**Hand-over after the visit: motorised jet for a metal construction set**

The customer makes metal construction sets and has its own lines and tooling for them. Its range has plenty of static models, and shops now ask for one that moves. It wants a three-wheeled jet that a child of eight or over bolts together from the set, switches on and puts on the floor. It should read as a swept-wing twin-engined jet from across a shop. There is no steering or remote control.

What they need:

- 50,000 kits a year, at a factory cost of about €8 without cells.
- Everything joins the existing set: 4.2 mm holes at 12.7 mm pitch, M3.5 bolts with 6 mm nuts, and 3.7 mm shafts. As many metal pieces as possible should be useful in other models.
- A screwdriver and a spanner are the only tools. The child solders and glues nothing.
- The finished model fits a storage tray of 325 × 260 × 95 mm, and weighs at most 400 g with cells.
- It runs on 3 V from AA cells (up to 14.5 mm in diameter and 50.5 mm long).
- On hard indoor floors it runs at 0.2 to 0.4 m/s, climbs a ramp of 1 in 10, and stays within a lane 1 m wide over a 2 m run.
- Children lean on toys: it must take 50 N pressed down over either axle.
- Children also hold the wheels while it is switched on. That must do no harm.
- Toy safety follows ISO 8124-1 and IEC 62115.

How it is made, and by whom, is left to us.

The designer's answer:

**What the brief fixes**

At 400 g the model weighs 3.9 N. A 1 in 10 ramp takes 0.39 N, and I allow 5% rolling drag, 0.20 N. On a wheel of 18.3 mm radius, 0.59 N needs 10.8 mN m at the axle. The hard cases are a 50 N hand over one axle and a stalled motor.

**1. A jet's outline from straight strips**

Each side of the fuselage is a loop of four ordinary strips, with sides of 4, 8, 2 and 10 pitches. It gives a drooping nose, a hump and a tail rising at 27.6° to the lower strip. A shaped side plate would be stiffer, but it needs its own die and serves no other model. Reuse and the €8 aim decide for strips of 7, 9 and 11 holes, four of each.

They are DC01 steel, 0.8 mm thick and 12.4 mm wide. Narrow U-brackets hold the sides 12 mm apart. A four-sided loop can fold, so it relies on bolt friction and on two thin red strips along the back.

Each wing is a triangle of 10, 8 and 4 pitches, which can't fold. The span is 232 mm. Two more pitches at the same sweep would add 2 × 25.4 × sin 50° = 39 mm and overrun the tray.

**2. A back that the child bends**

The red strips are sold flat. At 0.3 mm they need (0.3/0.8)², a seventh, of the bending moment of an ordinary strip. Both are the same piece with nine holes.

**3. Drive the two rear wheels**

Three wheels always touch the floor. I estimate the centre of mass 21 mm ahead of the rear axle, on a 90 mm wheelbase, so the front wheel carries less than a quarter of the weight, 0.91 N. Driving it would need at least 0.59/0.91 = 0.65 of friction on the ramp; the rear pair needs 0.2. Both rear wheels sit on one axle without a differential, which also favours a straight run.

**4. From 8,400 rpm to a walking toy**

A brushed size 130 motor is cheap and runs at 3 V. Fed through cells and fuse it turns at about 8,400 rpm, so 0.2 to 0.4 m/s asks for a ratio between 80 and 40. A single worm stage would do it, but it locks the wheels when a child pushes the model.

I choose four stages, 10:24, 10:36, 18:28 and 10:36, together 48.4:1. The three spur pairs each have 46 teeth of module 0.5, so all fit on two axes 11.4 mm apart.

- Torque: 0.5 mN m × 48.4 × 0.65 = 15.7 mN m rated, against 10.8 needed.
- Stalled: 1.6 mN m × 48.4 × 0.65 = 50 mN m. The weight holds the nose down with 3.4 N × 21 mm = 71 mN m.

The motor lies lengthwise and drives a crown gear. Set across, its can and shaft alone take 34 mm of the 39 mm between the wheels. Lengthwise, the case is 18.8 mm wide.

The output gear's sleeve stands 0.3 mm out of the case on each side. Spacers stop on it, so a wheel pushed right home can't clamp the case.

**5. A hanger that holds the axle square**

The case hangs on two bolts one pitch, 12.7 mm, apart, so that a strip can hold it in another model. Its 24 mm height would allow 17.5 mm, but that lies off the set's grid. The closer bolts carry up to 17.5/12.7 = 1.4 times as much. None of the model's U-brackets fits the 18.8 mm wide case, so it gets its own hanger. One bolt above would let the drive swivel. Two lugs, three pitches further forward, are therefore clamped between the rear wing brackets.

With 50 N on the axle, the joint at the rear bolt takes 49 N. At the edge of the ears that is 49 N × 16.8 mm = 0.82 N m. The channel, with 7 mm flanges, has a section modulus of about 20 mm³ and sees 41 MPa, where DC01 yields at 140 MPa or more. A flat back would have 2.2 mm³, see about 375 MPa and fold.

Counted to the middle of the case's longer bearing, the rear axle sees 25 N × 20.5 mm / 5.0 mm³ = 103 MPa, and the front axle 25 N × 18.7 mm / 5.0 mm³ = 94 MPa. Both are below the 235 MPa yield of their steel.

**6. Wheels that push on**

All three wheels are alike: ABS with a stretched-on TPE tyre. Each hub ends in two spring fingers with a 3.6 mm bore for the 3.7 mm axle. At the limits, 3.635 on 3.668 mm, it is still 0.033 mm tight when new; how much grip is left once the ABS creeps is to be tested. The front axle turns in a wide fork, with three spacers to centre the wheel.

A child could fall on a bare rod end. Axles of 80 mm would stand 4.5 mm out of the rear wheels and 21 mm out of the fork. The rear axle is therefore 59 mm long and ends 6 mm inside the rims. The front one, 42 mm long, stands 2 mm out of each side of the fork, less than a bolt head. The probe is a single polypropylene moulding with a round head 12 mm across: there is no cap to come off, and the rod bends under a child. Its bush slides on from the other end.

**7. Cells under the tail**

Gearmotor and front wheel take 57.5 + 18.3 = 76 mm of the wheelbase, so no box fits between them. On top of the tail, an 18 mm box would raise the model from 85 to about 101 mm, over the tray's 95. Under the tail it hangs clear behind the rear wheels.

Its rear bolt clamps it to a 2-hole steel strip, its front bolt to the red strip. Ribs bear under the tail. The lid has a peg, a catch and a captive screw, so opening it takes a tool and the screw can't be lost.

**8. One circuit, fused against a stall**

Cells, fuse, switch and motor are in series. Stalled, 3 V / (2.5 + 1.1 + 0.3) Ω = 0.77 A flows. The resettable fuse holds 0.3 A and trips at 0.6 A.

A twin 26 AWG lead loops between the lower strips, runs back inside the hanger's channel and ends in a keyed plug. The gearmotor's case pinches it as strain relief.

**Making 50,000 kits**

- Strips and brackets: progressive dies, deburred because children handle them, then powder coated. Red strips: stamped flat, and painted thinly so that the paint bends too.
- Wing plates: polypropylene sheet, cut on a steel-rule die.
- Axles: cut wire, nickel plated; the rear axle is knurled.
- Gears and engine pinions in acetal, cases, spacers and wheels in ABS, tyres in TPE, probe and its fittings in polypropylene: injection moulded. Cases, spacers and wheels have draft; gear teeth are short and straight.
- Contacts: stamped and nickel plated. Springs: coiled, plated and baked.
- Bought: motor, switch, fuse, plug and socket, gear pin, insert, screws, nuts and washers.

**Order of assembly**

1. The factory closes the gearmotor, presses its axle through, and wires the battery box.
2. The child bolts hanger, red strips and front angle brackets to their neighbours while the screws can be reached.
3. The lower strips go on, then the side loops, nose, probe and tail.
4. The battery box is hung, the lead plugged in and laid in the hanger, and the gearmotor bolted up.
5. Wings with engines follow, then the fork with its wheel, the rear wheels and the cells.

For service, two long bolts and the plug free the gearmotor. Rear wheels pull off; a long bolt pushes out the front axle.

**Check against the brief**

- Look: swept wings and two mock engines are there; whether they read from across a shop is to be tried.
- Tray: met, 293 × 232 × 85 mm in 325 × 260 × 95 mm.
- Mass: about 345 g with cells, an estimate; to be weighed.
- Fit to the set: met, with 4.2 mm holes at 12.7 mm pitch, M3.5 bolts, 6 mm nuts, 3.7 mm shafts and the gearmotor's two bolts one pitch apart. The strips serve other models; the hanger is shaped for this gearmotor.
- Tools: to be tested. One screwdriver must drive both the M3.5 bolts and the smaller recess of the M2.5 lid screw; if none does, that screw needs a head that takes the bolts' recess. Wheels go on by hand with an estimated 30 N, 40 N at the tight limit; to be tried with children.
- 3 V from AA cells: met, with two in series. The ribs leave 14.6 mm for 14.5 mm cells, and a 50.5 mm cell leaves its spring 3.8 mm.
- Speed: 174 rpm gives 0.33 m/s free, about 0.31 under drag; to be tested.
- Ramp: enough torque on paper; to be tested. The gearmotor's case clears the floor by only 4.0 mm, and a sharp crest leaves about 1.8 mm. Rugs and door strips will stop it.
- Lane: missed at the worst slack; to be tested with the axles set square. Play in the bolt holes can turn the hanger by 0.7/38, or 1°, and the fork by 1.4/25.4, or 3°, on its angle brackets, which can turn as much again on the strips. Even 1° between the axles drifts 0.4 m in 2 m, and the lane allows 0.38 m. The builder must square both axles before tightening. A child can't be relied on for that, so fork and hanger need close stops on the frame, and both axles closer bearings, that together hold the axles well within 1° of each other. In their bearings alone the axles can now turn by 0.5/37 and 0.2/19, or 1.4° together; the new play has to be worked out, and both dies get dearer. The front bearings must be mouldings set on the fork's ears, since its holes stay at the set's 4.2 mm.
- 50 N: axles and hanger hold on paper; case, hubs, fork and brackets are to be tested. Before that, the bending of the fork's back and its brackets, whose load stands 12 mm outside the strips, has to be worked out. Slack lug bolts also weaken the hanger against a lengthwise knock, so they need lock washers, which aren't in the model yet.
- Stall: the fuse should trip; to be tested. On cells below 0.6 × 3.9 = 2.3 V it needn't, so the motor's heating at 0.6 A must be worked out.
- Safety standards: to be tested; the probe is also to be bent and pulled.
- Cost: not costed; it must be priced against the €8 before release. Common strips, the stock motor, moulded gears and one wheel for all places serve it.

The model below still lacks the stops and the closer bearings. They hold up its release because they change dies and moulds.

design.py (build123d, millimetres) builds the pieces and their assembly, and ends with product, the parts list, where each made piece names the folder of its shop programs. Its other words: bodies: what moves as one, the first standing still; joins: how the copies of a body hold; joints: a tree, each at 0 in the pose drawn; flexible: thin and springy; couples: gears, screws, belts and cables; rolls: how it runs on the floor; cables: drawn only; order: each copy with the way it comes from, and how far; show: about six seconds of the product at work; set: formed after fitting; along: threaded on before the wire is fixed; yearly: how many are made in a year; spec: the ratings, loads, sizes and flows of such a product; drives: what moves each axis; tolerances: datums, sizes and fits that matter, by piece. Part 1 of 2:

FILE: design.py
"""Three-wheeled motorised jet, bolted together from a metal construction set."""
import math

from build123d import *


# ---- The kit's system
PITCH = 12.7
STRIP_W = 12.4
SHEET = 0.8
HOLE = 4.2
BEND_R = 0.5
EAR = 7  # from a U-bracket's back to the first hole of its ear
LEG = 7.9  # from an angle bracket's back to its round hole, and to the middle of its slot
SLOT_RUN = 1.6
SHAFT_D = 3.7
SHAFT_CHAMFER = 0.4
PRESS_FIT, PRESS_L = 0.08, 7  # the output gear is pressed on its knurl at the factory
PUSH_FIT, LAND_L, GUIDE_L, GUIDE_PLAY = 0.1, 2, 4.5, 0.05  # what the builder pushes on grips on a short land
GRIP_BAND, AXLE_BAND = [-0.035, 0.035], [-0.032, 0]  # limits of the moulded bores that carry torque, and of the axles in them
CRUSH_RIBS, CRUSH_W = 3, 0.9  # on the probe's two pieces the land is cut down to ribs, which a thumb overcomes
FRONT_AXLE_L, REAR_AXLE_L = 42, 59  # no bare end to fall on: one stands 2 out of the fork, the other ends inside its wheels
PROBE_L = 63.5
PROBE_HEAD_D, PROBE_HEAD_T, PROBE_HEAD_ROUND = 12, 4.4, 1.8  # broad and round, for a child could fall on it
DRAFT = 1
RIB_DRAFT = 0.6

# ---- Bolts to JIS B 1111 and nuts to JIS B 1181, M3.5; washers to ISO 7089 and DIN 127
BOLT_D, BOLT_PITCH, HEAD_D, HEAD_H = 3.5, 0.6, 6, 2.3
BOLT_L, ENGINE_BOLT_L, BOX_BOLT_L, LONG_BOLT_L = 6, 14, 20, 25
BOLT_CLEAR = 3.8
NUT_AF, NUT_H = 6, 2.8
WASHER_D, WASHER_BORE, WASHER_T = 9, 4.3, 0.8
LOCK_D, LOCK_BORE, LOCK_T = 6.7, 3.6, 0.8
SCREW_D, SCREW_HEAD_D, SCREW_HEAD_H = 2.2, 4.2, 1.8  # tapping screws
CASE_SCREW_L, CAP_SCREW_L = 13, 6.5
SCREW_PILOT, SCREW_CLEAR, RECESS_D, RECESS_DEPTH = 1.75, 2.4, 4.6, 2
LID_SCREW_D, LID_SCREW_PITCH, LID_SCREW_L, LID_HEAD_D, LID_HEAD_H = 2.5, 0.45, 16, 5, 2.1  # head to ISO 7045
LID_THREAD_L, LID_WAIST_D = 5, 1.8  # screwed through a thread in the lid, it hangs there by its waist: captive, as IEC 62115 asks
INSERT_D, INSERT_L = 3.5, 4

# ---- Fuselage: each side is a loop of four strips with sides of 4, 8, 2 and 10 pitches
BODY_W = 12  # over the narrow U-brackets
NOSE_ANGLE = 19
NOSE_BRACKET_W = BODY_W + 2 * SHEET
FORK_W, FORK_EAR = 3 * PITCH, 7.7
FRONT_ROOT, REAR_ROOT, TAIL_ROOT = 3 * PITCH, 7 * PITCH, 10 * PITCH  # along the lower strip
PROBE_TIP = 81.5  # ahead of the lower strip's first hole

# ---- Red strips over the back: two of the set's thin flat strips, which the builder bends
SPINE_W, SPINE_T, SPINE_HOLES = 11.6, 0.3, 9
HUMP_LEAD, HUMP_R = 6.3, 42
DIP_LEAD, DIP_R, DIP_ANGLE = 6.3, 20, 23  # where the front box bolt draws the strip down between the tail strips
VALLEY_LEAD, VALLEY_R = 3.6, 18
SPINE_SHIFT = 0.25  # the strips are drawn toward each other in the play of their holes, and so is the bolt that joins them

# ---- Wing and mock engine
PLATE_T = 0.8
LEAD_BOLT, TRAIL_BOLT = 6 * PITCH, 4 * PITCH  # the wing plate's bolts, from the roots
SPACER_D, SPACER_L, SPACER_EDGE = 10, 8, 0.3
PINION_MODULE, PINION_TEETH, PINION_SHIFT, PINION_L, PINION_FLOOR = 0.75, 16, 0.15, 7, 2.2
PINION_MOUTH_D, PINION_MOUTH_L = 7.4, 1.7
BUSH_D, BUSH_L, BUSH_AF, BUSH_HEX_L, BUSH_GAP = 10, 7, 7, 6, 2.5
BUSH_DIMPLE_D, BUSH_DIMPLE_DEPTH, BUSH_TURN = 2, 0.8, 45
RETAINER_L, RETAINER_JAW, RETAINER_WALL, RETAINER_PLAY = 15.4, 5.6, 1.5, 0.1

# ---- Wheel: its deep side faces +z
WHEEL_R, WHEEL_W, TYRE_W, TYRE_CROWN, SHOULDER_R = 18.3, 16, 15.2, 1, 2.2
RIM_R, RIM_WALL, TYRE_STRETCH = 14.9, 1.6, 0.25
RING_H, RING_W = 0.35, 1.2  # a ring on the rim bites into the tyre
HUB_D, HUB_IN, HUB_OUT = 7, 9.7, 2.3
SLIT_W, SLIT_L = 1.2, 4.2  # the hub's inner end is two spring fingers, which a hand pushes on with some 30 N
SPOKES, SPOKE_W, SPOKE_GROOVE, SPOKE_WEB, SPOKE_Z, DISH_R = 6, 3.4, 1.2, 1.4, -3, 9.5
TREAD_BLOCKS, TREAD_GAP, TREAD_DEPTH, TREAD_BAND = 16, 3, 1.3, 3
END_PLAY = 0.3
SPACER_PLAY = 0.1  # a rear spacer lies loose between the output gear's sleeve and its wheel

# ---- Gearmotor: origin on the axle, the motor toward -x
DRIVE_ANGLE = 5  # the hanger against the lower strip
AXLE_AHEAD, AXLE_DROP = 1, 24.3  # from the tail's first bolt
CASE_FRONT, CASE_H, CASE_W, CASE_CORNER, CASE_EDGE = 57.5, 24, 18.8, 3, 1.5
WALL = 1.3
MOUNT_X, MOUNT_SPAN = 22, PITCH
CASE_PAD_L, CASE_PAD_W, CASE_PAD_H = 6.4, 12, 0.8  # raised on the far side, at the front
HANGER_W, HANGER_FILLET = CASE_W + 2 * SHEET, 1
FLANGE_ROOT, FLANGE_END = 7, 3.6  # the hanger's channel, behind the wheels
TONGUE_SPAN, LUG_SPAN, LUG_W, RELIEF = 15, BODY_W - 2 * SHEET, 8.4, 1  # its tongue and lugs, under the wing's root
CASE_SCREW_X, CASE_SCREW_Y = 17.6, 8.7  # their posts stand 1.0 clear of the cluster gear, and merge with those of the mounting bolts
PEG_D, PEG_L, PEG_PLAY = 1.6, 2, 0.1
MODULE, BACKLASH, ADDENDUM, DEDENDUM, PRESSURE_ANGLE = 0.5, 0.1, 0.9, 1.25, 20  # gearing
SMALL, LARGE, CROWN, IDLER_SMALL, CLUSTER_LARGE = 10, 36, 24, 18, 28  # teeth
SHIFT = 0.2  # on the pinions of ten teeth, and off their wheels
GEAR_CENTRES = MODULE * (SMALL + LARGE) / 2 - 0.1  # under load the gears part by the play of their bores
RATIO = CROWN / SMALL * LARGE / SMALL * CLUSTER_LARGE / IDLER_SMALL * LARGE / SMALL
PIN_D, PIN_L, PIN_PLAY, SLEEVE_D, RUN_PLAY, GEAR_FLOAT, CROWN_FLOAT = 2, 18, 0.05, 5.6, 0.2, 0.2, 0.05
STACK_FOOT = -4.5  # heights of the gears across the case
CROWN_ROOT, CROWN_TIP, CROWN_TOP, CROWN_INNER, CROWN_OUTER = -3.2, -2.2, 2.3, 5.8, 6.8
IDLER_LEVELS = -0.7, 1.9, 5.5
CLUSTER_LEVELS = 2.4, 3.7, 5.3, 7.9
OUTPUT_LEVELS = 5.7, 7.7, 7.9
SLEEVE_END = CASE_W / 2 + END_PLAY  # the output gear's sleeve stands out of the case on both sides: spacers and wheels stop on it
WELL_W, WELL_DEPTH, WELL_RAMP = 1.2, 0.6, 30  # a gate on a thrust face lies in a well
MOTOR_X, MOTOR_PINION_L, MOTOR_PINION_FIT = 25.3, 4, 0.06
MOTOR_D, MOTOR_FLATS, MOTOR_L, MOTOR_CAP, MOTOR_TABS = 20.1, 15.1, 25, 5, 3  # can of size 130
MOTOR_SHAFT_D, MOTOR_SHAFT_L, MOTOR_BOSS_D, MOTOR_BOSS_H, MOTOR_TAB_X = 2, 9, 6.1, 1.6, 6.6
MOTOR_RPM, MOTOR_STALL_A = 9000, 1.2  # as sold, at 3 V
FED_RPM, MOTOR_RATED, MOTOR_STALL, GEAR_EFFICIENCY = 8400, 0.0005, 0.0016, 0.65  # rpm and N m, fed through the cells and the fuse
RIB_T = 1

# ---- Battery box: origin on its seam, at the step behind the red cap
BOX_STEP = 26  # along the tail strip
BOX_L, BOX_W, BOX_H, BOX_R = 58.3, 36, 18, 8
CAP_L, CAP_STEP = 15, 0.6
BOX_BOLTS, PAD_H = (3 * PITCH - BOX_STEP, 5 * PITCH - BOX_STEP), 0.8
BOX_FEET, BOX_FOOT_W = (24.5, 6 * PITCH - BOX_STEP), (16, 19)
BOX_DROP = PAD_H + 2 * PINION_L + LOCK_T - EAR  # two pinions and a lock washer space the box from the strip that carries it
LID_SCREW_X, LID_PEG_X, POST_D = 21, 4.6, 4
LID_RECESS_D, LID_RECESS_DEPTH, INSERT_BOSS_D, PILLAR_X, PILLAR_W = 5.4, 2.2, 6.6, 2.3, 3.6
HOOK_W, HOOK_LAND, WINDOW_L = 3, 0.4, 1.5  # snap hooks between the cells, each moulded through a window
CATCH_X, CATCH_GAP, CATCH_T, CATCH_BARB = 51.5, 1.1, 1.5, 0.9  # the pair that holds the lid's rear end
KEEPER_T, KEEPER_BARB, KEEPER_Z = 1, 1.2, -1  # the one that keeps the bridge contact in
KEEPER_HOLE, KEEPER_R, KEEPER_TOP = (3.6, 3.2), 0.2, KEEPER_Z + 0.05  # its hole in that contact
CAP_POST_X, CAP_PEG_Y, CAP_SCREW_Y, CAP_SEAT = -7.5, 12.6, 11, 4.2  # a peg on the near side and a screw on the far side hold the cap
SADDLES = 28, 46
CELL_D, CELL_L, CELL_PIP_D, CELL_PIP_H, CELL_ROOM, CELL_Y = 14.3, 50.3, 5.1, 1.2, 14.6, 9.3  # IEC LR6 (AA)
PARTITION = 1.2
CONTACT_T, CONTACT_W, CONTACT_UP, CONTACT_DOWN, CONTACT_R = 0.4, 9, 6.3, 5.5, 1.5
CONTACT_BEND_R, CONTACT_X, SLOT_PLAY, LIP_T, LIP_W = 0.4, 1.35, 0.2, 1, 1
LIP_Z, LIP_RAMP, LIP_RAMP_L = 1, 0.5, 2  # a cell slides in over ramps on the lips
DIMPLE_D, DIMPLE_H = 3, 0.4  # meets the shortest pip that IEC 60086 allows before the cell meets the slots' lips
TAG_W, TAG_L, TAG_HOLE, TAG_ROOT = 3, 4.6, 1.2, 1.7
TONGUE_L, TONGUE_CUT = 2.2, 0.5
SPRING_D, SPRING_WIRE, SPRING_COILS, SPRING_FREE = 4.8, 0.5, 3, 6.4
BRIDGE_X, BRIDGE_W = BOX_L - WALL - 0.15, 2 * CELL_Y + CONTACT_W
SPRING_L = BRIDGE_X - CONTACT_X - 2 * CONTACT_T - DIMPLE_H - CELL_L
TONGUE_W = SPRING_D - 2 * SPRING_WIRE + 0.2  # the last coil is pushed over it
SWITCH_X = -7.2
SWITCH_L, SWITCH_W, SWITCH_H, SWITCH_PIN_PITCH, SWITCH_PIN_W, SWITCH_PIN_L = 12.7, 6.9, 8, 4.7, 1.2, 3.2
LEVER_L, LEVER_W, LEVER_H, SWITCH_TRAVEL = 4, 3, 4, 4
FUSE_D, FUSE_T, FUSE_PITCH, FUSE_WIRE, FUSE_LEADS, FUSE_Z = 7.4, 3, 5.1, 0.5, (7.6, 6), 1.5  # its leads are cropped
CAP_FLOOR = BOX_H / 2 - CAP_STEP - WALL
SOCKET_W, SOCKET_H, SOCKET_L, SOCKET_PITCH, SOCKET_PIN, SOCKET_PIN_L = 5.9, 4.5, 6, 2, 0.5, 3.4  # PH series, 2 poles
PLUG_W, PLUG_H, PLUG_L, PLUG_DEPTH, PLUG_FLANGE, PLUG_GRIP, KEY_W = 4.7, 3.3, 7.2, 4.8, 0.7, 0.02, 1.6
SOCKET_X, SOCKET_Y, SOCKET_Z = WALL - CAP_L + SOCKET_L + 0.15, -7.1, CAP_FLOOR - SOCKET_H / 2
WIRE_D, WIRE_PITCH, WIRE_GRIP, LINK_D = 1.2, 1.3, 1, 0.5

ON_BASE = (Align.CENTER, Align.CENTER, Align.MIN)
HANGING = (Align.CENTER, Align.CENTER, Align.MAX)


def sin(degrees):
    return math.sin(math.radians(degrees))


def cos(degrees):
    return math.cos(math.radians(degrees))


def heading(a, b):
    return math.degrees(math.atan2(b[1] - a[1], b[0] - a[0]))


def onward(point, angle, ahead, aside=0):
    return point[0] + ahead * cos(angle) - aside * sin(angle), point[1] + ahead * sin(angle) + aside * cos(angle)


def corner(near, base, far):
    """The angle of a triangle between its sides near and base."""
    return math.degrees(math.acos((near**2 + base**2 - far**2) / (2 * near * base)))


def walk(path, distance):
    """Place and heading at a distance along a path of (length, degrees turned) from the origin."""
    point, angle = (min(distance, 0), 0), 0
    for length, turn in path:
        run = min(max(distance, 0), length)
        turned = turn * run / length
        chord = 2 * run / math.radians(turned) * sin(turned / 2) if turned else run
        point, angle, distance = onward(point, angle + turned / 2, chord), angle + turned, distance - length
    return onward(point, angle, max(distance, 0)), angle


def arc(radius, turn):
    return radius * math.radians(abs(turn)), turn


# ---- The side frame, in the plane of the lower strip
HUMP = onward((0, 0), NOSE_ANGLE, 4 * PITCH)
TAIL_FOOT = (TAIL_ROOT, 0)
TAIL_ANGLE = heading(TAIL_FOOT, HUMP) - corner(2 * PITCH, math.dist(TAIL_FOOT, HUMP), 8 * PITCH)
UPPER_ANGLE = heading(HUMP, onward(TAIL_FOOT, TAIL_ANGLE, 2 * PITCH))
FRONT_AXLE = (FRONT_ROOT, -LEG - FORK_EAR - PITCH)
REAR_AXLE = onward(TAIL_FOOT, DRIVE_ANGLE, -AXLE_AHEAD, -AXLE_DROP)

# ---- The red strips meet on the common tangent of the hump and the valley
DIP = [(PITCH + DIP_LEAD, 0), arc(DIP_R, -DIP_ANGLE), arc(DIP_R, DIP_ANGLE)]
DIP.append((3 * PITCH + VALLEY_LEAD - sum(length for length, _ in DIP), 0))
DIP_RUN, DIP_RISE = walk(DIP, 3 * PITCH + VALLEY_LEAD)[0]
TAIL_TOP = EAR + SHEET  # the red strip lies on the 2-hole strip that carries the battery box
HUMP_CENTRE = onward((0, 0), NOSE_ANGLE, SPINE_SHIFT + 4 * PITCH + HUMP_LEAD, EAR + SPINE_T / 2 - HUMP_R)
VALLEY_CENTRE = onward(TAIL_FOOT, TAIL_ANGLE, 6 * PITCH - SPINE_SHIFT - DIP_RUN, TAIL_TOP + SPINE_T / 2 + DIP_RISE + VALLEY_R)
BACK_SLOPE = math.degrees(math.asin((HUMP_R + VALLEY_R - SPINE_T) / math.dist(HUMP_CENTRE, VALLEY_CENTRE))) - heading(HUMP_CENTRE, VALLEY_CENTRE)
SPINE_L = (SPINE_HOLES - 1) * PITCH
TAIL_BENDS = [arc(VALLEY_R, TAIL_ANGLE + BACK_SLOPE), *reversed(DIP)]
NOSE_SPINE_PATH = [(4 * PITCH + HUMP_LEAD, 0), arc(HUMP_R, -NOSE_ANGLE - BACK_SLOPE)]  # taut between its two brackets
TAIL_SPINE_PATH = [(SPINE_L - sum(length for length, _ in TAIL_BENDS), 0), *TAIL_BENDS[:-1]]
BOX_PADS = TAIL_TOP + DIP_RISE - SPACER_L + BOX_DROP, PAD_H  # under the front bolt's spacer, and under the pinions

# ---- The wing is a triangle of an 11-hole and a 9-hole strip; y counts outward
LEAD_ROOT, TRAIL_ROOT = (FRONT_ROOT, PITCH), (REAR_ROOT, BODY_W / 2 - SHEET + LEG)
LEAD_ANGLE = heading(LEAD_ROOT, TRAIL_ROOT) + corner(10 * PITCH, math.dist(LEAD_ROOT, TRAIL_ROOT), 8 * PITCH)
WING_TIP = onward(LEAD_ROOT, LEAD_ANGLE, 10 * PITCH)
TRAIL_ANGLE = heading(TRAIL_ROOT, WING_TIP)
PLATE_BOLTS = onward(LEAD_ROOT, LEAD_ANGLE, LEAD_BOLT), onward(TRAIL_ROOT, TRAIL_ANGLE, TRAIL_BOLT)
PLATE_SPAN = math.dist(*PLATE_BOLTS)
PLATE_ROW = PITCH * sin(corner(4 * PITCH, 2 * PITCH, 4 * PITCH))  # the plate's sides are 4, 4 and 2 pitches, with holes a pitch apart along the long ones
PLATE_CORNERS = [(-PITCH, -PLATE_ROW), (PITCH, -PLATE_ROW), (0, 3 * PLATE_ROW)]
PLATE_HOLES = [*PLATE_CORNERS, *[(side * (3 - row) * PITCH / 4, row * PLATE_ROW) for row in (0, 1) for side in (-1, 1)]]
WING_Z = SHEET - LEG  # under the leading strip

HANGER_ARM = MOUNT_X + AXLE_AHEAD
HANGER_HOLES = AXLE_DROP - EAR - MOUNT_SPAN / 2, AXLE_DROP - EAR + MOUNT_SPAN / 2
LUG_X, LUG_H = onward((HANGER_ARM, EAR), -DRIVE_ANGLE, REAR_ROOT - TAIL_ROOT)  # the lower strip's eighth hole, from the hanger's back
LUG_FLAT = LUG_SPAN / 2 - BEND_R - SHEET
NOSE_BRACKET_HOLES, FORK_HOLES = (EAR, EAR + PITCH), (FORK_EAR, FORK_EAR + PITCH)
PROBE_SEAT = PROBE_L - PROBE_TIP + 2 * PITCH + EAR - SHEET  # its length inside the nose bracket


# ======== Strips and brackets
def strip(holes):
    with BuildPart() as part:
        with BuildSketch():
            with Locations(((holes - 1) * PITCH / 2, 0)):
                SlotCenterToCenter((holes - 1) * PITCH, STRIP_W)
                with GridLocations(PITCH, 0, holes, 1):
                    Circle(HOLE / 2, mode=Mode.SUBTRACT)
        extrude(amount=SHEET)
    return part.part


def make_strip_2():
    """Bolted on the tail's last bracket, under the red strip, it carries the battery box"""
    return strip(2)


def make_strip_7():
    return strip(7)


def make_strip_9():
    return strip(9)


def make_strip_11():
    return strip(11)


def channel(width, height, start, end):
    """A bent U from x = start to end: its back lies on z = 0 and its sides stand toward +z."""
    with BuildPart() as part:
        with BuildSketch(Plane.YZ.offset(start)):
            with Locations((0, height)):
                RectangleRounded(width, 2 * height, BEND_R + SHEET)
                RectangleRounded(width - 2 * SHEET, 2 * (height - SHEET), BEND_R, mode=Mode.SUBTRACT)
                Rectangle(2 * width, 2 * height, align=(Align.CENTER, Align.MIN), mode=Mode.SUBTRACT)
        extrude(amount=end - start)
    return part.part


def u_bracket(width, ear_holes, back_holes, ear_w=STRIP_W):
    """Its back lies on z = 0 and its ears stand toward +z."""
    with BuildPart() as part:
        add(channel(width, ear_holes[-1] + ear_w, -ear_w / 2, ear_w / 2))
        with BuildSketch(Plane.XZ):  # round ears with their holes
            SlotCenterToCenter(2 * ear_holes[-1], ear_w, rotation=90)
            with Locations(*[(0, z) for z in ear_holes]):
                Circle(HOLE / 2, mode=Mode.SUBTRACT)
        extrude(amount=width, both=True, mode=Mode.INTERSECT)
        if back_holes:
            with GridLocations(0, PITCH, 1, back_holes):
                Cylinder(HOLE / 2, 4 * SHEET, mode=Mode.SUBTRACT)
    return part.part


def make_u_bracket():
    return u_bracket(BODY_W, [EAR], 1)


def make_nose_bracket():
    return u_bracket(NOSE_BRACKET_W, NOSE_BRACKET_HOLES, 1)


def make_fork():
    return u_bracket(FORK_W, FORK_HOLES, 3)


def make_motor_hanger():
    """Carries the gearmotor between two places of the frame, three pitches apart, which set the rear axle square."""
    half, end, root = STRIP_W / 2, HANGER_ARM + STRIP_W / 2, LUG_X + LUG_W / 2
    with BuildPart() as part:
        add(channel(HANGER_W, HANGER_HOLES[-1] + STRIP_W, -half, end))
        with BuildSketch(Plane.XZ) as side:  # the ears run on as flanges, back to the bolt under the tail's first bracket
            SlotCenterToCenter(2 * HANGER_HOLES[-1], STRIP_W, rotation=90)
            Polygon((0, 0), (end, 0), (end, FLANGE_END), (half, FLANGE_ROOT), (0, FLANGE_ROOT), align=None)
            fillet([side.vertices().sort_by_distance((*at, 0))[0] for at in ((end, FLANGE_END), (half, FLANGE_ROOT))], HANGER_FILLET)
            with Locations(*[(0, z) for z in HANGER_HOLES]):
                Circle(HOLE / 2, mode=Mode.SUBTRACT)
        extrude(amount=HANGER_W, both=True, mode=Mode.INTERSECT)
        with BuildSketch() as tongue:  # it runs forward to two lugs, which the wing's rear bolts clamp
            Rectangle(STRIP_W, HANGER_W - 2 * (BEND_R + SHEET))
            with Locations((root + RELIEF, 0)):
                Rectangle(STRIP_W, TONGUE_SPAN, align=(Align.MIN, Align.CENTER))
                fillet(tongue.vertices().filter_by(lambda v: abs(v.Y) < TONGUE_SPAN / 2 + 0.1), HANGER_FILLET)
                Rectangle(RELIEF, 2 * LUG_FLAT, align=(Align.MAX, Align.CENTER))
            with Locations((root + RELIEF / 2, 0)):
                with GridLocations(0, 2 * LUG_FLAT, 1, 2):
                    Circle(RELIEF / 2, mode=Mode.SUBTRACT)
        extrude(amount=SHEET)
        with Locations(Location((LUG_X, 0, SHEET), (180, 0, 0))):
            add(u_bracket(LUG_SPAN, [LUG_H + SHEET], 0, LUG_W))
        with Locations((HANGER_ARM, 0)):
            Cylinder(HOLE / 2, 4 * SHEET, mode=Mode.SUBTRACT)
    return part.part


def make_angle_bracket():
    """The slotted leg lies on z = 0 toward +y; the leg with the round hole stands on y = 0 toward +z."""
    reach = LEG + STRIP_W / 2
    with BuildPart() as part:
        with BuildSketch(Plane.YZ):
            with Locations((reach, reach)):
                RectangleRounded(2 * reach, 2 * reach, BEND_R + SHEET)
                RectangleRounded(2 * (reach - SHEET), 2 * (reach - SHEET), BEND_R, mode=Mode.SUBTRACT)
        extrude(amount=STRIP_W / 2, both=True)
        with BuildSketch(Plane.XZ):
            SlotCenterToCenter(2 * LEG, STRIP_W, rotation=90)
            with Locations((0, LEG)):
                Circle(HOLE / 2, mode=Mode.SUBTRACT)
        extrude(amount=2 * reach, both=True, mode=Mode.INTERSECT)
        with BuildSketch():
            SlotCenterToCenter(2 * LEG, STRIP_W, rotation=90)
            with Locations((0, LEG)):
                SlotCenterToCenter(SLOT_RUN, HOLE, rotation=90, mode=Mode.SUBTRACT)
        extrude(amount=2 * reach, both=True, mode=Mode.INTERSECT)
    return part.part


def spine(path):
    """A red strip as the builder bends it, along a path from its first hole; with no path it is flat, as it is made and sold."""

    def place(distance, aside=0):
        (x, z), angle = walk(path, distance)
        return onward((x, z + SPINE_T / 2), angle, 0, aside)

    def station(distance):
        x, z = place(distance)
        return Location((x, 0, z), (0, -walk(path, distance)[1], 0))

    marks = [-SPINE_W / 2, *[sum(length for length, _ in path[: k + 1]) for k in range(len(path))], SPINE_L + SPINE_W / 2]
    with BuildPart() as part:
        with BuildSketch(Plane.XZ):
            with BuildLine():
                for aside in (-SPINE_T / 2, SPINE_T / 2):
                    for start, end, (_, turn) in zip(marks, marks[1:], [*path, (0, 0)]):
                        if turn:
                            ThreePointArc(place(start, aside), place((start + end) / 2, aside), place(end, aside))
                        else:
                            Line(place(start, aside), place(end, aside))
                for end in (marks[0], marks[-1]):
                    Line(place(end, -SPINE_T / 2), place(end, SPINE_T / 2))
            make_face()
        extrude(amount=SPINE_W / 2, both=True)
        with BuildSketch(station(0) * Rot(0, 0, 180), station(SPINE_L)):  # round ends
            Rectangle(SPINE_W, 2 * SPINE_W, align=(Align.MIN, Align.CENTER))
            Circle(SPINE_W / 2 - 0.01, mode=Mode.SUBTRACT)
        extrude(amount=SPINE_T, both=True, mode=Mode.SUBTRACT)
        with Locations(*[station(k * PITCH) for k in range(SPINE_HOLES)]):
            Cylinder(HOLE / 2, 4 * SPINE_T, mode=Mode.SUBTRACT)
    return part.part


def make_nose_spine():
    return spine(NOSE_SPINE_PATH)


def make_tail_spine():
    return spine(TAIL_SPINE_PATH)


def make_wing_plate():
    with BuildPart() as part:
        with BuildSketch():
            Polygon(*PLATE_CORNERS, align=None)
            offset(amount=STRIP_W / 2)
            with Locations(*PLATE_HOLES):
                Circle(HOLE / 2, mode=Mode.SUBTRACT)
        extrude(amount=PLATE_T)
    return part.part


# ======== Shafts, wheels and small mouldings
def shaft(diameter, length, edge):
    with BuildPart() as part:
        Cylinder(diameter / 2, length, align=ON_BASE)
        chamfer(part.edges().filter_by(GeomType.CIRCLE), edge)
    return part.part


def make_front_axle():
    return shaft(SHAFT_D, FRONT_AXLE_L, SHAFT_CHAMFER)


def make_rear_axle():
    """Part of the gearmotor. Its ends are plain; a straight knurl runs through the output gear to the wheels' fingers, and is drawn plain"""
    return shaft(SHAFT_D, REAR_AXLE_L, SHAFT_CHAMFER)


def make_probe():
    """One moulding, parted along its axis. The front of its head is at z = 0"""
    rim, edge, slope = PROBE_HEAD_D / 2, PROBE_HEAD_D / 2 - PROBE_HEAD_ROUND, 0.2
    with BuildPart() as part:
        with BuildSketch(Plane.XZ):
            with BuildLine():
                ThreePointArc((edge, slope), (rim, PROBE_HEAD_T / 2), (edge, PROBE_HEAD_T - slope))
                Polyline((edge, PROBE_HEAD_T - slope), (0, PROBE_HEAD_T), (0, 0), (edge, slope))
            make_face()
        revolve(axis=Axis.Z)
        with Locations((0, 0, 1)):
            add(shaft(SHAFT_D, PROBE_L - 1, SHAFT_CHAMFER))
    return part.part


def lean(height, angle=RIB_DRAFT):
    return abs(height) * math.tan(math.radians(angle))


def bore(low, high, diameter, lead=0.15):
    """A bore with a lead-in at both ends."""
    r = diameter / 2
    with BuildPart() as part:
        with BuildSketch(Plane.XZ):
            Polygon((0, low), (r + lead, low), (r, low + lead), (r, high - lead), (r + lead, high), (0, high), align=None)
        revolve(axis=Axis.Z)
    return part.part


def press_bore(low, high, grip_end, lead=0.1):
    """A long bore that grips a knurl on a straight land below grip_end, and opens with draft toward both its ends."""
    r, grip_start = (SHAFT_D - PRESS_FIT) / 2, grip_end - PRESS_L
    foot, head = r + lean(grip_start - low), r + lean(high - grip_end)
    with BuildPart() as part:
        with BuildSketch(Plane.XZ):
            Polygon((0, low), (foot + lead, low), (foot, low + lead), (r, grip_start), (r, grip_end), (head, high - lead), (head + lead, high), (0, high), align=None)
        revolve(axis=Axis.Z)
    return part.part


def push_bore(mouth, end, ribbed=False, blind=False, lead=0.3):
    """A bore that takes a rod at its drafted mouth, guides it on a straight seat, and grips it on a short land at its other end."""
    way, guide, land = math.copysign(1, end - mouth), (SHAFT_D + GUIDE_PLAY) / 2, (SHAFT_D - PUSH_FIT) / 2
    last, start, seat = end - way * lead, end - way * (lead + LAND_L), end - way * (lead + LAND_L + GUIDE_L)
    wide = guide + lean(seat - mouth)
    with BuildPart() as part:
        with BuildSketch(Plane.XZ):
            entry = (0, mouth), (wide + lead, mouth), (wide, mouth + way * lead), (guide, seat), (guide, start - way * lead)
            Polygon(*entry, (land, start), (land, last), (land - lead if blind else land + lead, end), (0, end), align=None)
        revolve(axis=Axis.Z)
        if ribbed:
            with BuildSketch(Plane.XY.offset(seat)):
                Circle(guide)
                with PolarLocations(guide, CRUSH_RIBS):
                    Rectangle(2 * lead, CRUSH_W, mode=Mode.SUBTRACT)
            extrude(amount=(last if blind else end) - seat)
    return part.part


def make_wheel():
    half, inner, hub = WHEEL_W / 2, RIM_R - RIM_WALL, HUB_D / 2
    with BuildSketch() as window:
        Circle(inner)
        apex = (SPOKE_W / 2 / sin(180 / SPOKES), 0)
        Polygon(apex, onward(apex, -180 / SPOKES, WHEEL_R), onward(apex, 180 / SPOKES, WHEEL_R), align=None, mode=Mode.INTERSECT)
        fillet(window.vertices(), 1.1)
    with BuildPart() as part:
        with BuildSketch(Plane.XZ) as section:
            with BuildLine():
                dish = (hub, SPOKE_Z + SPOKE_WEB), (inner - 0.4, half)
                Polyline(dish[0], (hub - 0.1, HUB_OUT), (0, HUB_OUT), (0, -HUB_IN), (hub - 0.1, -HUB_IN), (hub, 2.5 - half), (inner - 0.4, 1.5 - half), (inner - 0.2, -half))
                ring = (RIM_R, SPOKE_Z - RING_W), (RIM_R + RING_H, SPOKE_Z), (RIM_R + RING_H - lean(RING_W, DRAFT), SPOKE_Z + RING_W), (RIM_R, SPOKE_Z + 2 * RING_W)
                Polyline((inner - 0.2, -half), (RIM_R - lean(half + SPOKE_Z, DRAFT), -half), *ring, (RIM_R - lean(half - SPOKE_Z, DRAFT), half), dish[1])
                RadiusArc(dish[1], dish[0], DISH_R)  # the deep side
            make_face()
            fillet(section.vertices().filter_by(lambda v: v.X > inner and abs(v.Y) > half - 0.1), 0.5)
        revolve(axis=Axis.Z)
        for way in (1, -1):
            with BuildSketch(Plane.XY.offset(SPOKE_Z)):
                with PolarLocations(0, SPOKES, 180 / SPOKES):
                    add(window.sketch)
            extrude(amount=way * (half + 0.5) - SPOKE_Z, taper=-DRAFT, mode=Mode.SUBTRACT)
            with BuildSketch(Plane.XY.offset(SPOKE_Z + way * SPOKE_WEB / 2)):  # a groove on each side makes twin spokes
                with PolarLocations((hub + inner) / 2, SPOKES):
                    SlotOverall(inner - hub - 2.4, SPOKE_GROOVE)
            extrude(amount=way * half, taper=-DRAFT, mode=Mode.SUBTRACT)
        add(push_bore(HUB_OUT, -HUB_IN), mode=Mode.SUBTRACT)
        add(rib((SLIT_W, HUB_D + 1), -HUB_IN, SLIT_L - HUB_IN, (0, 0)), mode=Mode.SUBTRACT)
    return part.part


def make_tyre():
    half, seat, edge = TYRE_W / 2, RIM_R - TYRE_STRETCH, WHEEL_R - TYRE_CROWN
    with BuildPart() as part:
        with BuildSketch(Plane.XZ) as section:
            with BuildLine():
                Polyline((edge, -half), (seat, -half), (seat, half), (edge, half))
                ThreePointArc((edge, half), (WHEEL_R, 0), (edge, -half))
            make_face()
            fillet(section.vertices().group_by(Axis.X)[-1], SHOULDER_R)
        revolve(axis=Axis.Z)
        for way, stagger in ((1, 0), (-1, 180 / TREAD_BLOCKS)):
            with BuildSketch(Plane.XY.offset(way * TREAD_BAND / 2)):
                with PolarLocations(WHEEL_R, TREAD_BLOCKS, stagger):
                    RectangleRounded(2 * TREAD_DEPTH, TREAD_GAP, 0.5)
            extrude(amount=way * half, taper=-3, mode=Mode.SUBTRACT)
    return part.part


def make_spacer():
    with BuildPart() as part:
        Cone(SPACER_D / 2, SPACER_D / 2 - lean(SPACER_L), SPACER_L, align=ON_BASE)
        Cone(HOLE / 2, HOLE / 2 - lean(SPACER_L), SPACER_L, align=ON_BASE, mode=Mode.SUBTRACT)
        chamfer(part.edges().filter_by(GeomType.CIRCLE).group_by(Axis.Z)[-1], SPACER_EDGE)
    return part.part


def bush_dimple(length):
    """The pin that leaves a round pit in the bush's side."""
    with BuildPart() as part:
        with BuildSketch(Plane.YZ.offset(BUSH_D / 2 - BUSH_DIMPLE_DEPTH)):
            with Locations((0, BUSH_L / 2)):
                Circle(BUSH_DIMPLE_D / 2)
        extrude(amount=length, taper=-3)
    return part.part


def make_probe_bush():
    with BuildPart() as part:
        Cone(BUSH_D / 2, BUSH_D / 2 - lean(BUSH_L), BUSH_L, align=ON_BASE)
        fillet(part.edges().filter_by(GeomType.CIRCLE).sort_by(Axis.Z)[-1], 0.5)
        with BuildSketch(Plane.XY.offset(BUSH_L)):
            RegularPolygon(BUSH_AF / 2, 6, major_radius=False, rotation=30)
        extrude(amount=BUSH_HEX_L, taper=RIB_DRAFT)
        chamfer(part.edges().group_by(Axis.Z)[-1], 0.4)
        add(push_bore(BUSH_L + BUSH_HEX_L, 0, ribbed=True), mode=Mode.SUBTRACT)  # the probe's plain end enters at the hexagon
        add(bush_dimple(BUSH_D), mode=Mode.SUBTRACT)
    return part.part


def make_probe_retainer():
    """The probe's socket. It fills the nose bracket from its back to its two nuts, and its jaws bear on their flats"""
    width = NOSE_BRACKET_W - 2 * SHEET - RETAINER_PLAY
    with BuildSketch() as jaws:
        with GridLocations(NUT_AF + RETAINER_WALL, 0, 2, 1):
            Rectangle(RETAINER_WALL, width)
        Rectangle(NUT_AF + RETAINER_WALL, RETAINER_WALL)
    with BuildPart() as part:
        with BuildSketch():
            add(jaws.sketch)
            Rectangle(NUT_AF + RETAINER_WALL, SHAFT_D + 2 * RETAINER_WALL)
            Rectangle(RETAINER_WALL, width)
        extrude(amount=RETAINER_L, taper=RIB_DRAFT)
        chamfer(part.edges().filter_by(Axis.X).group_by(Axis.Z)[-1].filter_by(lambda e: abs(e.center().Y) > width / 2 - 0.5), 0.3)
        extrude(jaws.sketch, amount=RETAINER_JAW, dir=(0, 0, -1), taper=RIB_DRAFT)
        chamfer(part.edges().filter_by(Axis.Y).group_by(Axis.Z)[0].filter_by(lambda e: abs(e.center().X) < NUT_AF / 2 + 0.5 and e.length > 2), 0.4)
        add(push_bore(RETAINER_L, RETAINER_L - PROBE_SEAT, ribbed=True, blind=True), mode=Mode.SUBTRACT)
    return part.part


def half_tooth(teeth, radius, shift, module=MODULE):
    """Half the angle that an involute tooth takes at a radius."""
    involute = lambda a: math.tan(a) - a
    pressure = math.radians(PRESSURE_ANGLE)
    base = module * teeth / 2 * math.cos(pressure)
    thick = module * (math.pi / 2 + 2 * shift * math.tan(pressure)) - BACKLASH / 2
    return math.degrees(thick / (module * teeth) + involute(pressure) - involute(math.acos(min(base / radius, 1))))


def gear_outline(teeth, shift=0, phase=0, module=MODULE):
    """An involute gear with a tooth on +x, or a gap for a phase of 0.5."""
    pitch = module * teeth / 2
    root, tip = pitch - (DEDENDUM - shift) * module, pitch + (ADDENDUM + shift) * module
    foot = max(root, pitch * cos(PRESSURE_ANGLE))
    with BuildSketch() as outline:
        with BuildLine():
            for k in range(teeth):
                middle = (k + phase) * 360 / teeth
                flank = lambda r, side, at=middle: onward((0, 0), at + side * half_tooth(teeth, r, shift, module), r)
                for side in (-1, 1):
                    ThreePointArc(flank(foot, side), flank(0.55 * foot + 0.45 * tip, side), flank(tip, side))
                    if foot > root:
                        Line(flank(root, side), flank(foot, side))
                Line(flank(tip, -1), flank(tip, 1))
                Line(flank(root, 1), flank(root, -1, middle + 360 / teeth))
        make_face()
    return outline.sketch


def make_red_pinion():
    with BuildPart() as part:
        extrude(gear_outline(PINION_TEETH, PINION_SHIFT, 0.5, PINION_MODULE), amount=PINION_L, dir=(0, 0, 1))
        with BuildSketch(Plane.XY.offset(PINION_FLOOR)):  # the hexagon takes a nut
            RegularPolygon(NUT_AF / 2 + 0.05, 6, major_radius=False)
        extrude(amount=PINION_L, taper=-RIB_DRAFT, mode=Mode.SUBTRACT)
        add(post(PINION_MOUTH_D, PINION_L, PINION_L - PINION_MOUTH_L), mode=Mode.SUBTRACT)
        Cylinder(BOLT_CLEAR / 2, 2 * PINION_L, mode=Mode.SUBTRACT)
    return part.part


# ======== Gearmotor
def teeth_between(low, high, teeth, shift=0, phase=0):
    with BuildPart() as part:
        with BuildSketch(Plane.XY.offset(low)):
            add(gear_outline(teeth, shift, phase))
        extrude(amount=high - low, dir=(0, 0, 1))
    return part.part


def post(diameter, root, tip, at=(0, 0)):
    """A drafted round post from height root to height tip, where it has the diameter."""
    with BuildPart() as part:
        with BuildSketch(Plane.XY.offset(tip)):
            with Locations(at):
                Circle(diameter / 2)
        extrude(amount=root - tip, taper=-RIB_DRAFT)
    return part.part


def rib(size, root, tip, at):
    """A drafted rib from height root to height tip, where it has the size."""
    with BuildPart() as part:
        with BuildSketch(Plane.XY.offset(tip)):
            with Locations(at):
                Rectangle(*size)
        extrude(amount=root - tip, taper=-RIB_DRAFT)
    return part.part


def make_motor_pinion():
    with BuildPart() as part:
        add(teeth_between(0, MOTOR_PINION_L, SMALL, SHIFT))
        add(bore(0, MOTOR_PINION_L, MOTOR_SHAFT_D - MOTOR_PINION_FIT), mode=Mode.SUBTRACT)
    return part.part


def crown_tooth_section(radius):
    """The rack tooth that the motor pinion rolls with at this radius of the crown."""
    rolling = radius * SMALL / CROWN
    slope = math.tan(math.acos(MODULE * SMALL / 2 * cos(PRESSURE_ANGLE) / rolling))
    half = math.pi * radius / CROWN - rolling * math.radians(half_tooth(SMALL, rolling, SHIFT)) - BACKLASH / 2
    foot, tip = half - (CROWN_ROOT + rolling) * slope, half - (CROWN_TIP + rolling) * slope
    return (-foot, CROWN_ROOT), (foot, CROWN_ROOT), (tip, CROWN_TIP), (-tip, CROWN_TIP)


def make_crown_gear():
    with BuildPart() as tooth:
        for radius in (CROWN_INNER, CROWN_OUTER):
            with BuildSketch(Plane.YZ.offset(radius)):
                Polygon(*crown_tooth_section(radius), align=None)
        loft(ruled=True)
    with BuildPart() as part:
        with Locations((0, 0, STACK_FOOT)):
            Cylinder(CROWN_OUTER + 0.1, CROWN_ROOT - STACK_FOOT, align=ON_BASE)
        with PolarLocations(0, CROWN):
            add(tooth.part)
        add(teeth_between(CROWN_ROOT, CROWN_TOP, SMALL, SHIFT))
        add(bore(STACK_FOOT, CROWN_TOP, PIN_D + RUN_PLAY), mode=Mode.SUBTRACT)
    return part.part


def gate_well(foot):
    """A notch with ramped sides across a hub's thrust face, toward +x, in which the gate's vestige stands clear."""
    floor, mouth = WELL_W / 2, WELL_W / 2 + lean(WELL_DEPTH, WELL_RAMP)
    with BuildPart() as part:
        with BuildSketch(Plane.YZ):
            Polygon((-mouth, foot), (mouth, foot), (floor, foot + WELL_DEPTH), (-floor, foot + WELL_DEPTH), align=None)
        extrude(amount=SLEEVE_D)
    return part.part


def make_idler_gear():
    low, middle, top = IDLER_LEVELS
    with BuildPart() as part:
        add(post(SLEEVE_D + 2.6, low, STACK_FOOT))
        add(teeth_between(low, middle, LARGE, -SHIFT, 0.5))
        add(teeth_between(middle, top, IDLER_SMALL, 0, 0.5))
        add(post(SLEEVE_D + RUN_PLAY, top, -CASE_W / 2), mode=Mode.SUBTRACT)  # follows the draft of the sleeve that it runs on
        add(gate_well(STACK_FOOT), mode=Mode.SUBTRACT)
    return part.part


def make_cluster_gear():
    foot, low, middle, top = CLUSTER_LEVELS
    with BuildPart() as part:
        add(post(PIN_D + 2.8, low, foot))
        add(teeth_between(low, middle, CLUSTER_LARGE))
        add(teeth_between(middle, top, SMALL, SHIFT))
        add(bore(foot, top, PIN_D + RUN_PLAY), mode=Mode.SUBTRACT)
        add(gate_well(foot), mode=Mode.SUBTRACT)
    return part.part


def make_output_gear():
    low, top, collar = OUTPUT_LEVELS
    with BuildPart() as part:
        add(post(SLEEVE_D - 2 * lean(END_PLAY), low, -SLEEVE_END))  # the sleeve runs in the base, and carries the idler
        chamfer(part.edges().filter_by(GeomType.CIRCLE).sort_by(Axis.Z)[0], 0.2)
        Cylinder(SLEEVE_D / 2, SLEEVE_END, align=ON_BASE)  # its other end runs in the cover
        add(teeth_between(low, top, LARGE, -SHIFT, 0.5))
        add(post(SLEEVE_D + 2.6, top, collar))
        add(press_bore(-SLEEVE_END, SLEEVE_END, collar), mode=Mode.SUBTRACT)
        add(gate_well(-SLEEVE_END), rotation=(180, 0, 0), mode=Mode.SUBTRACT)
    return part.part


def case_body(inset):
    """Half of the gearmotor's case, standing on its seam; inset makes the room inside."""
    half = CASE_H / 2 - inset
    with BuildPart() as part:
        with BuildSketch() as outline:
            Rectangle(CASE_FRONT - inset, 2 * half, align=(Align.MAX, Align.CENTER))
            fillet(outline.vertices().group_by(Axis.X)[0], CASE_CORNER - inset)
            Circle(half)
        extrude(amount=CASE_W / 2 - inset, taper=DRAFT)
        fillet(part.edges().group_by(Axis.Z)[-1], max(CASE_EDGE - inset, 0.4))
    return part.part


def can_outline(less=0):
    with BuildSketch() as outline:
        Circle((MOTOR_D - less) / 2)
        Rectangle(MOTOR_D + 1, MOTOR_FLATS - less, mode=Mode.INTERSECT)
    return outline.sketch


CASE_PEGS = [(CASE_CORNER - CASE_FRONT, side * (CASE_H / 2 - CASE_CORNER)) for side in (-1, 1)]
CASE_SCREWS = [(-CASE_SCREW_X, side * CASE_SCREW_Y) for side in (-1, 1)]
CASE_PAD = (CASE_PAD_L / 2 - CASE_FRONT + 0.3, 0)
CASE_MOUNTS = [(-MOUNT_X, side * MOUNT_SPAN / 2) for side in (-1, 1)]


def case_half():
    """What both halves share: the motor's cradle, the bosses and the way out for the leads."""
    top = CASE_W / 2
    along_motor = Plane((-MOTOR_X, 0, 0), x_dir=(0, 1, 0), z_dir=(1, 0, 0))
    with BuildPart() as saddles:
        for x in (MOTOR_X + 4, MOTOR_X + MOTOR_L - MOTOR_CAP - 3):
            add(rib((RIB_T, CASE_H), top, 3, (-x, 0)))
        with BuildSketch(along_motor):
            add(can_outline(-0.1))
        extrude(amount=-MOTOR_L, mode=Mode.SUBTRACT)
    with BuildPart() as room:
        add(case_body(WALL))
        add(saddles.part, mode=Mode.SUBTRACT)
        add(rib((WALL, CASE_H), top, 0, (-MOTOR_X + WALL / 2 + lean(top), 0)), mode=Mode.SUBTRACT)  # the motor's face seats here
        add(rib((RIB_T, CASE_H), top, 4, (-MOTOR_X - MOTOR_L - RIB_T / 2 - 0.1, 0)), mode=Mode.SUBTRACT)  # stop behind the brush cap
        for at in CASE_MOUNTS:
            add(post(BOLT_CLEAR + 2, top, 0, at), mode=Mode.SUBTRACT)
        for at in CASE_SCREWS:
            add(post(2 * SCREW_D, top, 0, at), mode=Mode.SUBTRACT)
        for at in CASE_PEGS:
            add(post(PEG_D + 2.2, top, 0, at), mode=Mode.SUBTRACT)
    with BuildPart() as part:
        add(case_body(0))
        add(room.part, mode=Mode.SUBTRACT)
        with Locations(along_motor.location):
            Cylinder(MOTOR_BOSS_D / 2 + 0.05, 2 * (WALL + 1), mode=Mode.SUBTRACT)
        for at in CASE_MOUNTS:
            add(post(BOLT_CLEAR, 0, top, at), mode=Mode.SUBTRACT)
        with BuildSketch(Plane.YZ.offset(-CASE_FRONT)):  # the two halves pinch the leads here
            SlotOverall(2.4 * WIRE_PITCH, WIRE_GRIP)
        extrude(amount=WALL + 0.5, both=True, mode=Mode.SUBTRACT)
    return part.part


def make_gearbox_base():
    floor, seat = CASE_W / 2 - WALL, GEAR_FLOAT - STACK_FOOT
    with BuildPart() as part:
        add(case_half())
        add(post(SLEEVE_D + 2.6, floor + 0.1, seat))
        add(post(PIN_D + 2.4, floor + 0.1, CROWN_FLOAT - STACK_FOOT, (-GEAR_CENTRES, 0)))  # takes the crown gear's thrust
        add(post(SLEEVE_D + RUN_PLAY, seat, CASE_W / 2), mode=Mode.SUBTRACT)
        with Locations((-GEAR_CENTRES, 0, floor)):
            Cylinder((PIN_D + PIN_PLAY) / 2, floor, align=HANGING, mode=Mode.SUBTRACT)
        for at in CASE_SCREWS:
            add(post(SCREW_PILOT - 0.1, 0, floor - 0.5, at), mode=Mode.SUBTRACT)
        for at in CASE_PEGS:
            add(post(PEG_D - 0.05, 0, -PEG_L, at))
    return part.part


def make_gearbox_cover():
    top, floor = CASE_W / 2, CASE_W / 2 - WALL
    with BuildPart() as part:
        add(case_half())
        add(rib((CASE_PAD_L, CASE_PAD_W), floor, top + CASE_PAD_H, CASE_PAD))
        add(rib((CASE_PAD_L - 2 * WALL, CASE_PAD_W - 2 * WALL), floor - 0.1, floor + CASE_PAD_H, CASE_PAD), mode=Mode.SUBTRACT)
        add(post(PIN_D + 2.4, top, PIN_L - floor + 1.2, (-GEAR_CENTRES, 0)))  # the gear pin's socket stands out on the far side
        add(bore(floor, top, SLEEVE_D + RUN_PLAY), mode=Mode.SUBTRACT)
        with Locations((-GEAR_CENTRES, 0, 0)):
            Cylinder((PIN_D + PIN_PLAY) / 2, PIN_L - floor + 0.2, align=ON_BASE, mode=Mode.SUBTRACT)
        for at in CASE_SCREWS:
            add(post(RECESS_D + 1.4, floor + 0.1, top - RECESS_DEPTH - WALL, at))
            add(post(RECESS_D, top, top - RECESS_DEPTH, at), mode=Mode.SUBTRACT)
            add(post(SCREW_CLEAR, 0, top, at), mode=Mode.SUBTRACT)
        for at in CASE_PEGS:
            add(post(PEG_D + PEG_PLAY, 0, floor, at), mode=Mode.SUBTRACT)
    return part.part


def make_motor():
    with BuildPart() as part:
        extrude(can_outline(), amount=MOTOR_CAP - MOTOR_L)
        fillet(part.faces().sort_by(Axis.Z)[-1].edges(), 0.9)
        extrude(can_outline(1), amount=-MOTOR_L)  # brush cap
        Cylinder(MOTOR_BOSS_D / 2, MOTOR_BOSS_H, align=ON_BASE)
        Cylinder(MOTOR_SHAFT_D / 2 + 0.02, 2 * MOTOR_BOSS_H + 2, mode=Mode.SUBTRACT)
        with Locations((0, 0, -MOTOR_L)):
            Cylinder(MOTOR_BOSS_D / 2, MOTOR_TABS / 2, align=HANGING)  # rear bearing
            with GridLocations(2 * MOTOR_TAB_X, 0, 2, 1):
                Box(0.4, 2, MOTOR_TABS, align=HANGING)  # terminals
    return part.part


def make_motor_shaft():
    with BuildPart() as part:
        with Locations((0, 0, MOTOR_SHAFT_L)):
            Cylinder(MOTOR_SHAFT_D / 2, MOTOR_SHAFT_L + MOTOR_BOSS_H + 0.9, align=HANGING)
        chamfer(part.edges().group_by(Axis.Z)[-1], 0.2)
    return part.part


def make_gear_pin():
    return shaft(PIN_D, PIN_L, 0.2)


# ======== Battery box
def box_half(start, end, inset):
    """Half of the box's rounded section from x = start to end, standing on the seam, with drafted ends."""
    high = BOX_H / 2 - inset
    with BuildPart() as part:
        with BuildSketch(Plane.YZ.offset(start)):
            RectangleRounded(BOX_W - 2 * inset, 2 * high, BOX_R - inset)
        extrude(amount=end - start)
        with BuildSketch(Plane.XZ):
            Polygon((start, 0), (end, 0), (end - lean(high + 1, DRAFT), high + 1), (start + lean(high + 1, DRAFT), high + 1), align=None)
        extrude(amount=BOX_W, both=True, mode=Mode.INTERSECT)
    return part.part


def saddle(x):
    """A rib between the two cells."""
    with BuildPart() as part:
        add(rib((RIB_T, 2 * CELL_Y - 4), BOX_H / 2, 3, (x, 0)))
        with Locations(*[Location((x, side * CELL_Y, 0), (0, 90, 0)) for side in (-1, 1)]):
            Cylinder(CELL_ROOM / 2, 4 * RIB_T, mode=Mode.SUBTRACT)
    return part.part


def slotted_post(x, way, y):
    """Holds the edge of a contact whose back lies at x; the cell is toward way * x."""
    face = x + way * (CONTACT_T + SLOT_PLAY + LIP_T)
    back = x - way * 0.5
    with BuildPart() as part:
        add(rib((abs(face - back), 2 * LIP_W + 0.1), BOX_H / 2, LIP_Z, ((face + back) / 2, y)))
        with BuildSketch(Plane.XZ):
            Polygon((face - way * LIP_RAMP, LIP_Z), (face + way * LIP_RAMP, LIP_Z), (face + way * LIP_RAMP, LIP_Z + 2 * LIP_RAMP_L), align=None)
        extrude(amount=BOX_W, both=True, mode=Mode.SUBTRACT)
    return part.part


def hook_window(x, way, z):
    """The steel that comes through the wall and forms the seat of a hook's barb."""
    return rib((WINDOW_L, HOOK_W + 0.6), BOX_H / 2 + 1, z, (x + way * WINDOW_L / 2, 0))


def hook(x, way, z, thickness, barb, ramp):
    """An arm that stands on the floor, with its face at x. Its barb points toward way * x at height z; with a ramp it lets go when pulled."""
    root, tip = BOX_H / 2 - WALL + 0.1, z - HOOK_LAND - 1.8 * barb
    outline = (-lean(root - z), root), (-lean(ramp), z + ramp), (barb, z), (barb, z - HOOK_LAND), (0, tip), (-thickness, tip), (-thickness - lean(root - tip), root)
    with BuildPart() as part:
        with BuildSketch(Plane.XZ):
            Polygon(*[(x + way * ahead, height) for ahead, height in outline], align=None)
        extrude(amount=HOOK_W, both=True)
        add(rib((BOX_W, HOOK_W), root, tip, (x, 0)), mode=Mode.INTERSECT)
    return part.part


CATCH_Z = CATCH_GAP / 2 - CATCH_BARB - 0.02
BOX_CATCH, LID_CATCH = ((CATCH_X - way * CATCH_GAP / 2, way, CATCH_Z) for way in (1, -1))
KEEPER = BRIDGE_X - KEEPER_BARB, 1, KEEPER_Z


def plug_notch():
    return rib((2 * WALL, PLUG_W + SLOT_PLAY), 0, SOCKET_Z + (PLUG_H + SLOT_PLAY) / 2, (WALL / 2 - CAP_L - 0.4, SOCKET_Y))

def make_battery_box():
    top, floor, slot = BOX_H / 2, BOX_H / 2 - WALL, CONTACT_T + SLOT_PLAY
    edges = [side * (CELL_Y + way * CONTACT_W / 2) for side in (-1, 1) for way in (-1, 1)]
    peg, screw = (CAP_POST_X, -CAP_PEG_Y), (CAP_POST_X, CAP_SCREW_Y)
    insert_foot = top + PAD_H - INSERT_L
    with BuildPart() as cell_room:
        add(box_half(PARTITION, BOX_L - WALL, WALL))
        for y in edges:
            add(slotted_post(CONTACT_X, 1, y), mode=Mode.SUBTRACT)
        for y in (min(edges), max(edges)):
            add(slotted_post(BRIDGE_X, -1, y), mode=Mode.SUBTRACT)
        for x in SADDLES:
            add(saddle(x), mode=Mode.SUBTRACT)
        for way in (-1, 1):  # two ribs hold the rear nut while its bolt is turned
            add(rib((RIB_T, 4), top, floor - NUT_H, (BOX_BOLTS[1] + way * (NUT_AF / 2 + 0.2 + RIB_T / 2), 0)), mode=Mode.SUBTRACT)
    with BuildPart() as switch_room:
        add(box_half(WALL - CAP_L, 0, CAP_STEP + WALL))
        add(post(POST_D, top, 0, peg), mode=Mode.SUBTRACT)
        add(rib((RIB_T, PLUG_W - 1), top, SOCKET_Z + 1, (SOCKET_X + RIB_T / 2 + 0.05, SOCKET_Y)), mode=Mode.SUBTRACT)  # three ribs and the wall box the socket in
        for side in (-1, 1):
            add(rib((3, RIB_T), top, SOCKET_Z - 1, (WALL - CAP_L + 1.3, SOCKET_Y + side * (SOCKET_W + RIB_T + SLOT_PLAY) / 2)), mode=Mode.SUBTRACT)
    with BuildPart() as part:
        add(box_half(0, BOX_L, 0))
        add(box_half(-CAP_L, PARTITION / 2, CAP_STEP))
        fillet(part.faces().sort_by(Axis.X)[-1].edges().filter_by(lambda e: e.center().Z > 0.1), 0.6)
        add(cell_room.part, mode=Mode.SUBTRACT)
        add(switch_room.part, mode=Mode.SUBTRACT)
        add(box_half(0, PARTITION, WALL + 0.15), rotation=(180, 0, 0))  # the partition reaches into the lid
        add(rib((slot, BRIDGE_W + SLOT_PLAY), 0, CONTACT_UP, (BRIDGE_X - slot / 2, 0)), mode=Mode.SUBTRACT)
        for side in (-1, 1):
            add(rib((slot, CONTACT_W + SLOT_PLAY), 0, CONTACT_UP, (CONTACT_X + slot / 2, side * CELL_Y)), mode=Mode.SUBTRACT)
            add(rib((3 * PARTITION, TAG_W + 0.4), -top, CONTACT_T - CONTACT_DOWN, (0, side * CELL_Y)), mode=Mode.SUBTRACT)  # notches for the solder tags
            add(rib((2.4, RIB_T), CAP_FLOOR + 0.1, SWITCH_H - CAP_FLOOR, (SWITCH_X, side * SWITCH_PIN_PITCH / 2)))  # the switch bears on these
        add(post(PEG_D + PEG_PLAY, 0, CAP_FLOOR - 1, peg), mode=Mode.SUBTRACT)
        add(post(2 * SCREW_D, CAP_FLOOR + 0.1, WALL - CAP_SEAT, screw))
        add(post(SCREW_PILOT - 0.1, WALL - CAP_SEAT, CAP_FLOOR - 1, screw), mode=Mode.SUBTRACT)
        add(post(POST_D, floor + 0.1, 0, (LID_PEG_X, 0)))
        add(post(PEG_D + PEG_PLAY, 0, floor - 0.5, (LID_PEG_X, 0)), mode=Mode.SUBTRACT)
        add(post(INSERT_BOSS_D, floor + 0.1, insert_foot - 1, (LID_SCREW_X, 0)))  # the lid screw's insert is set from above, on a shoulder
        add(post(INSERT_BOSS_D, top - 0.1, top + PAD_H, (LID_SCREW_X, 0)))
        for way in (-1, 1):  # the screw draws the lid onto these pillars
            add(rib((WALL, PILLAR_W), floor + 0.1, LID_RECESS_DEPTH - floor, (LID_SCREW_X + way * PILLAR_X, 0)))
        for x, width, steel in zip(BOX_FEET, BOX_FOOT_W, (STRIP_W / 2, LEG)):  # these ribs steady the box under the tail strips and the tailplanes
            add(rib((WALL, width), top - 0.1, top + BOX_DROP - steel, (x, 0)))
        with Locations((LID_SCREW_X, 0, insert_foot)):
            Cylinder(INSERT_D / 2, INSERT_L, align=ON_BASE, mode=Mode.SUBTRACT)
            Cylinder(LID_SCREW_D / 2 + 0.15, 2, mode=Mode.SUBTRACT)
        for x, pad in zip(BOX_BOLTS, BOX_PADS):  # each bolt's spacers stand on a pad, and its nut is sunk under it
            add(post(WASHER_D, top - 0.1, top + pad, (x, 0)))
            with BuildSketch(Plane.XY.offset(floor + pad)):
                with Locations((x, 0)):
                    RegularPolygon(NUT_AF / 2 + 0.05, 6, major_radius=False, rotation=30)
            extrude(amount=-pad, taper=-RIB_DRAFT, mode=Mode.SUBTRACT)
            with Locations((x, 0, floor + pad)):
                Cylinder(BOLT_CLEAR / 2, 2 * WALL, mode=Mode.SUBTRACT)
        for place, sizes in ((BOX_CATCH, (CATCH_T, CATCH_BARB, CATCH_BARB)), (KEEPER, (KEEPER_T, KEEPER_BARB, 0))):
            add(hook_window(*place), mode=Mode.SUBTRACT)
            add(hook(*place, *sizes))
        add(plug_notch(), mode=Mode.SUBTRACT)
    return part.part


def make_battery_lid():
    top, floor = BOX_H / 2, BOX_H / 2 - WALL
    with BuildPart() as room:
        add(box_half(-1, BOX_L - WALL, WALL))
        for x in SADDLES:
            add(saddle(x), mode=Mode.SUBTRACT)
    with BuildPart() as part:
        add(box_half(0.1, BOX_L, 0))
        fillet(part.faces().sort_by(Axis.X)[-1].edges().filter_by(lambda e: e.center().Z > 0.1), 0.6)
        add(room.part, mode=Mode.SUBTRACT)
        add(post(LID_RECESS_D + 2.2, floor + 0.1, floor - LID_RECESS_DEPTH, (LID_SCREW_X, 0)))
        add(post(LID_RECESS_D, top, top - LID_RECESS_DEPTH, (LID_SCREW_X, 0)), mode=Mode.SUBTRACT)
        with Locations((LID_SCREW_X, 0, floor)):  # tapped M2.5, which keeps the waisted screw in the lid
            Cylinder(LID_SCREW_D / 2, top, mode=Mode.SUBTRACT)
        add(hook_window(*LID_CATCH), mode=Mode.SUBTRACT)
        add(hook(*LID_CATCH, CATCH_T, CATCH_BARB, CATCH_BARB))
        add(post(POST_D, floor + 0.1, 0, (LID_PEG_X, 0)))
        add(post(PEG_D - 0.05, 0, -PEG_L, (LID_PEG_X, 0)))
        add(post(POST_D - 2.1, top, 2, (LID_PEG_X, 0)), mode=Mode.SUBTRACT)  # the peg's post is cored from outside
    return part.part
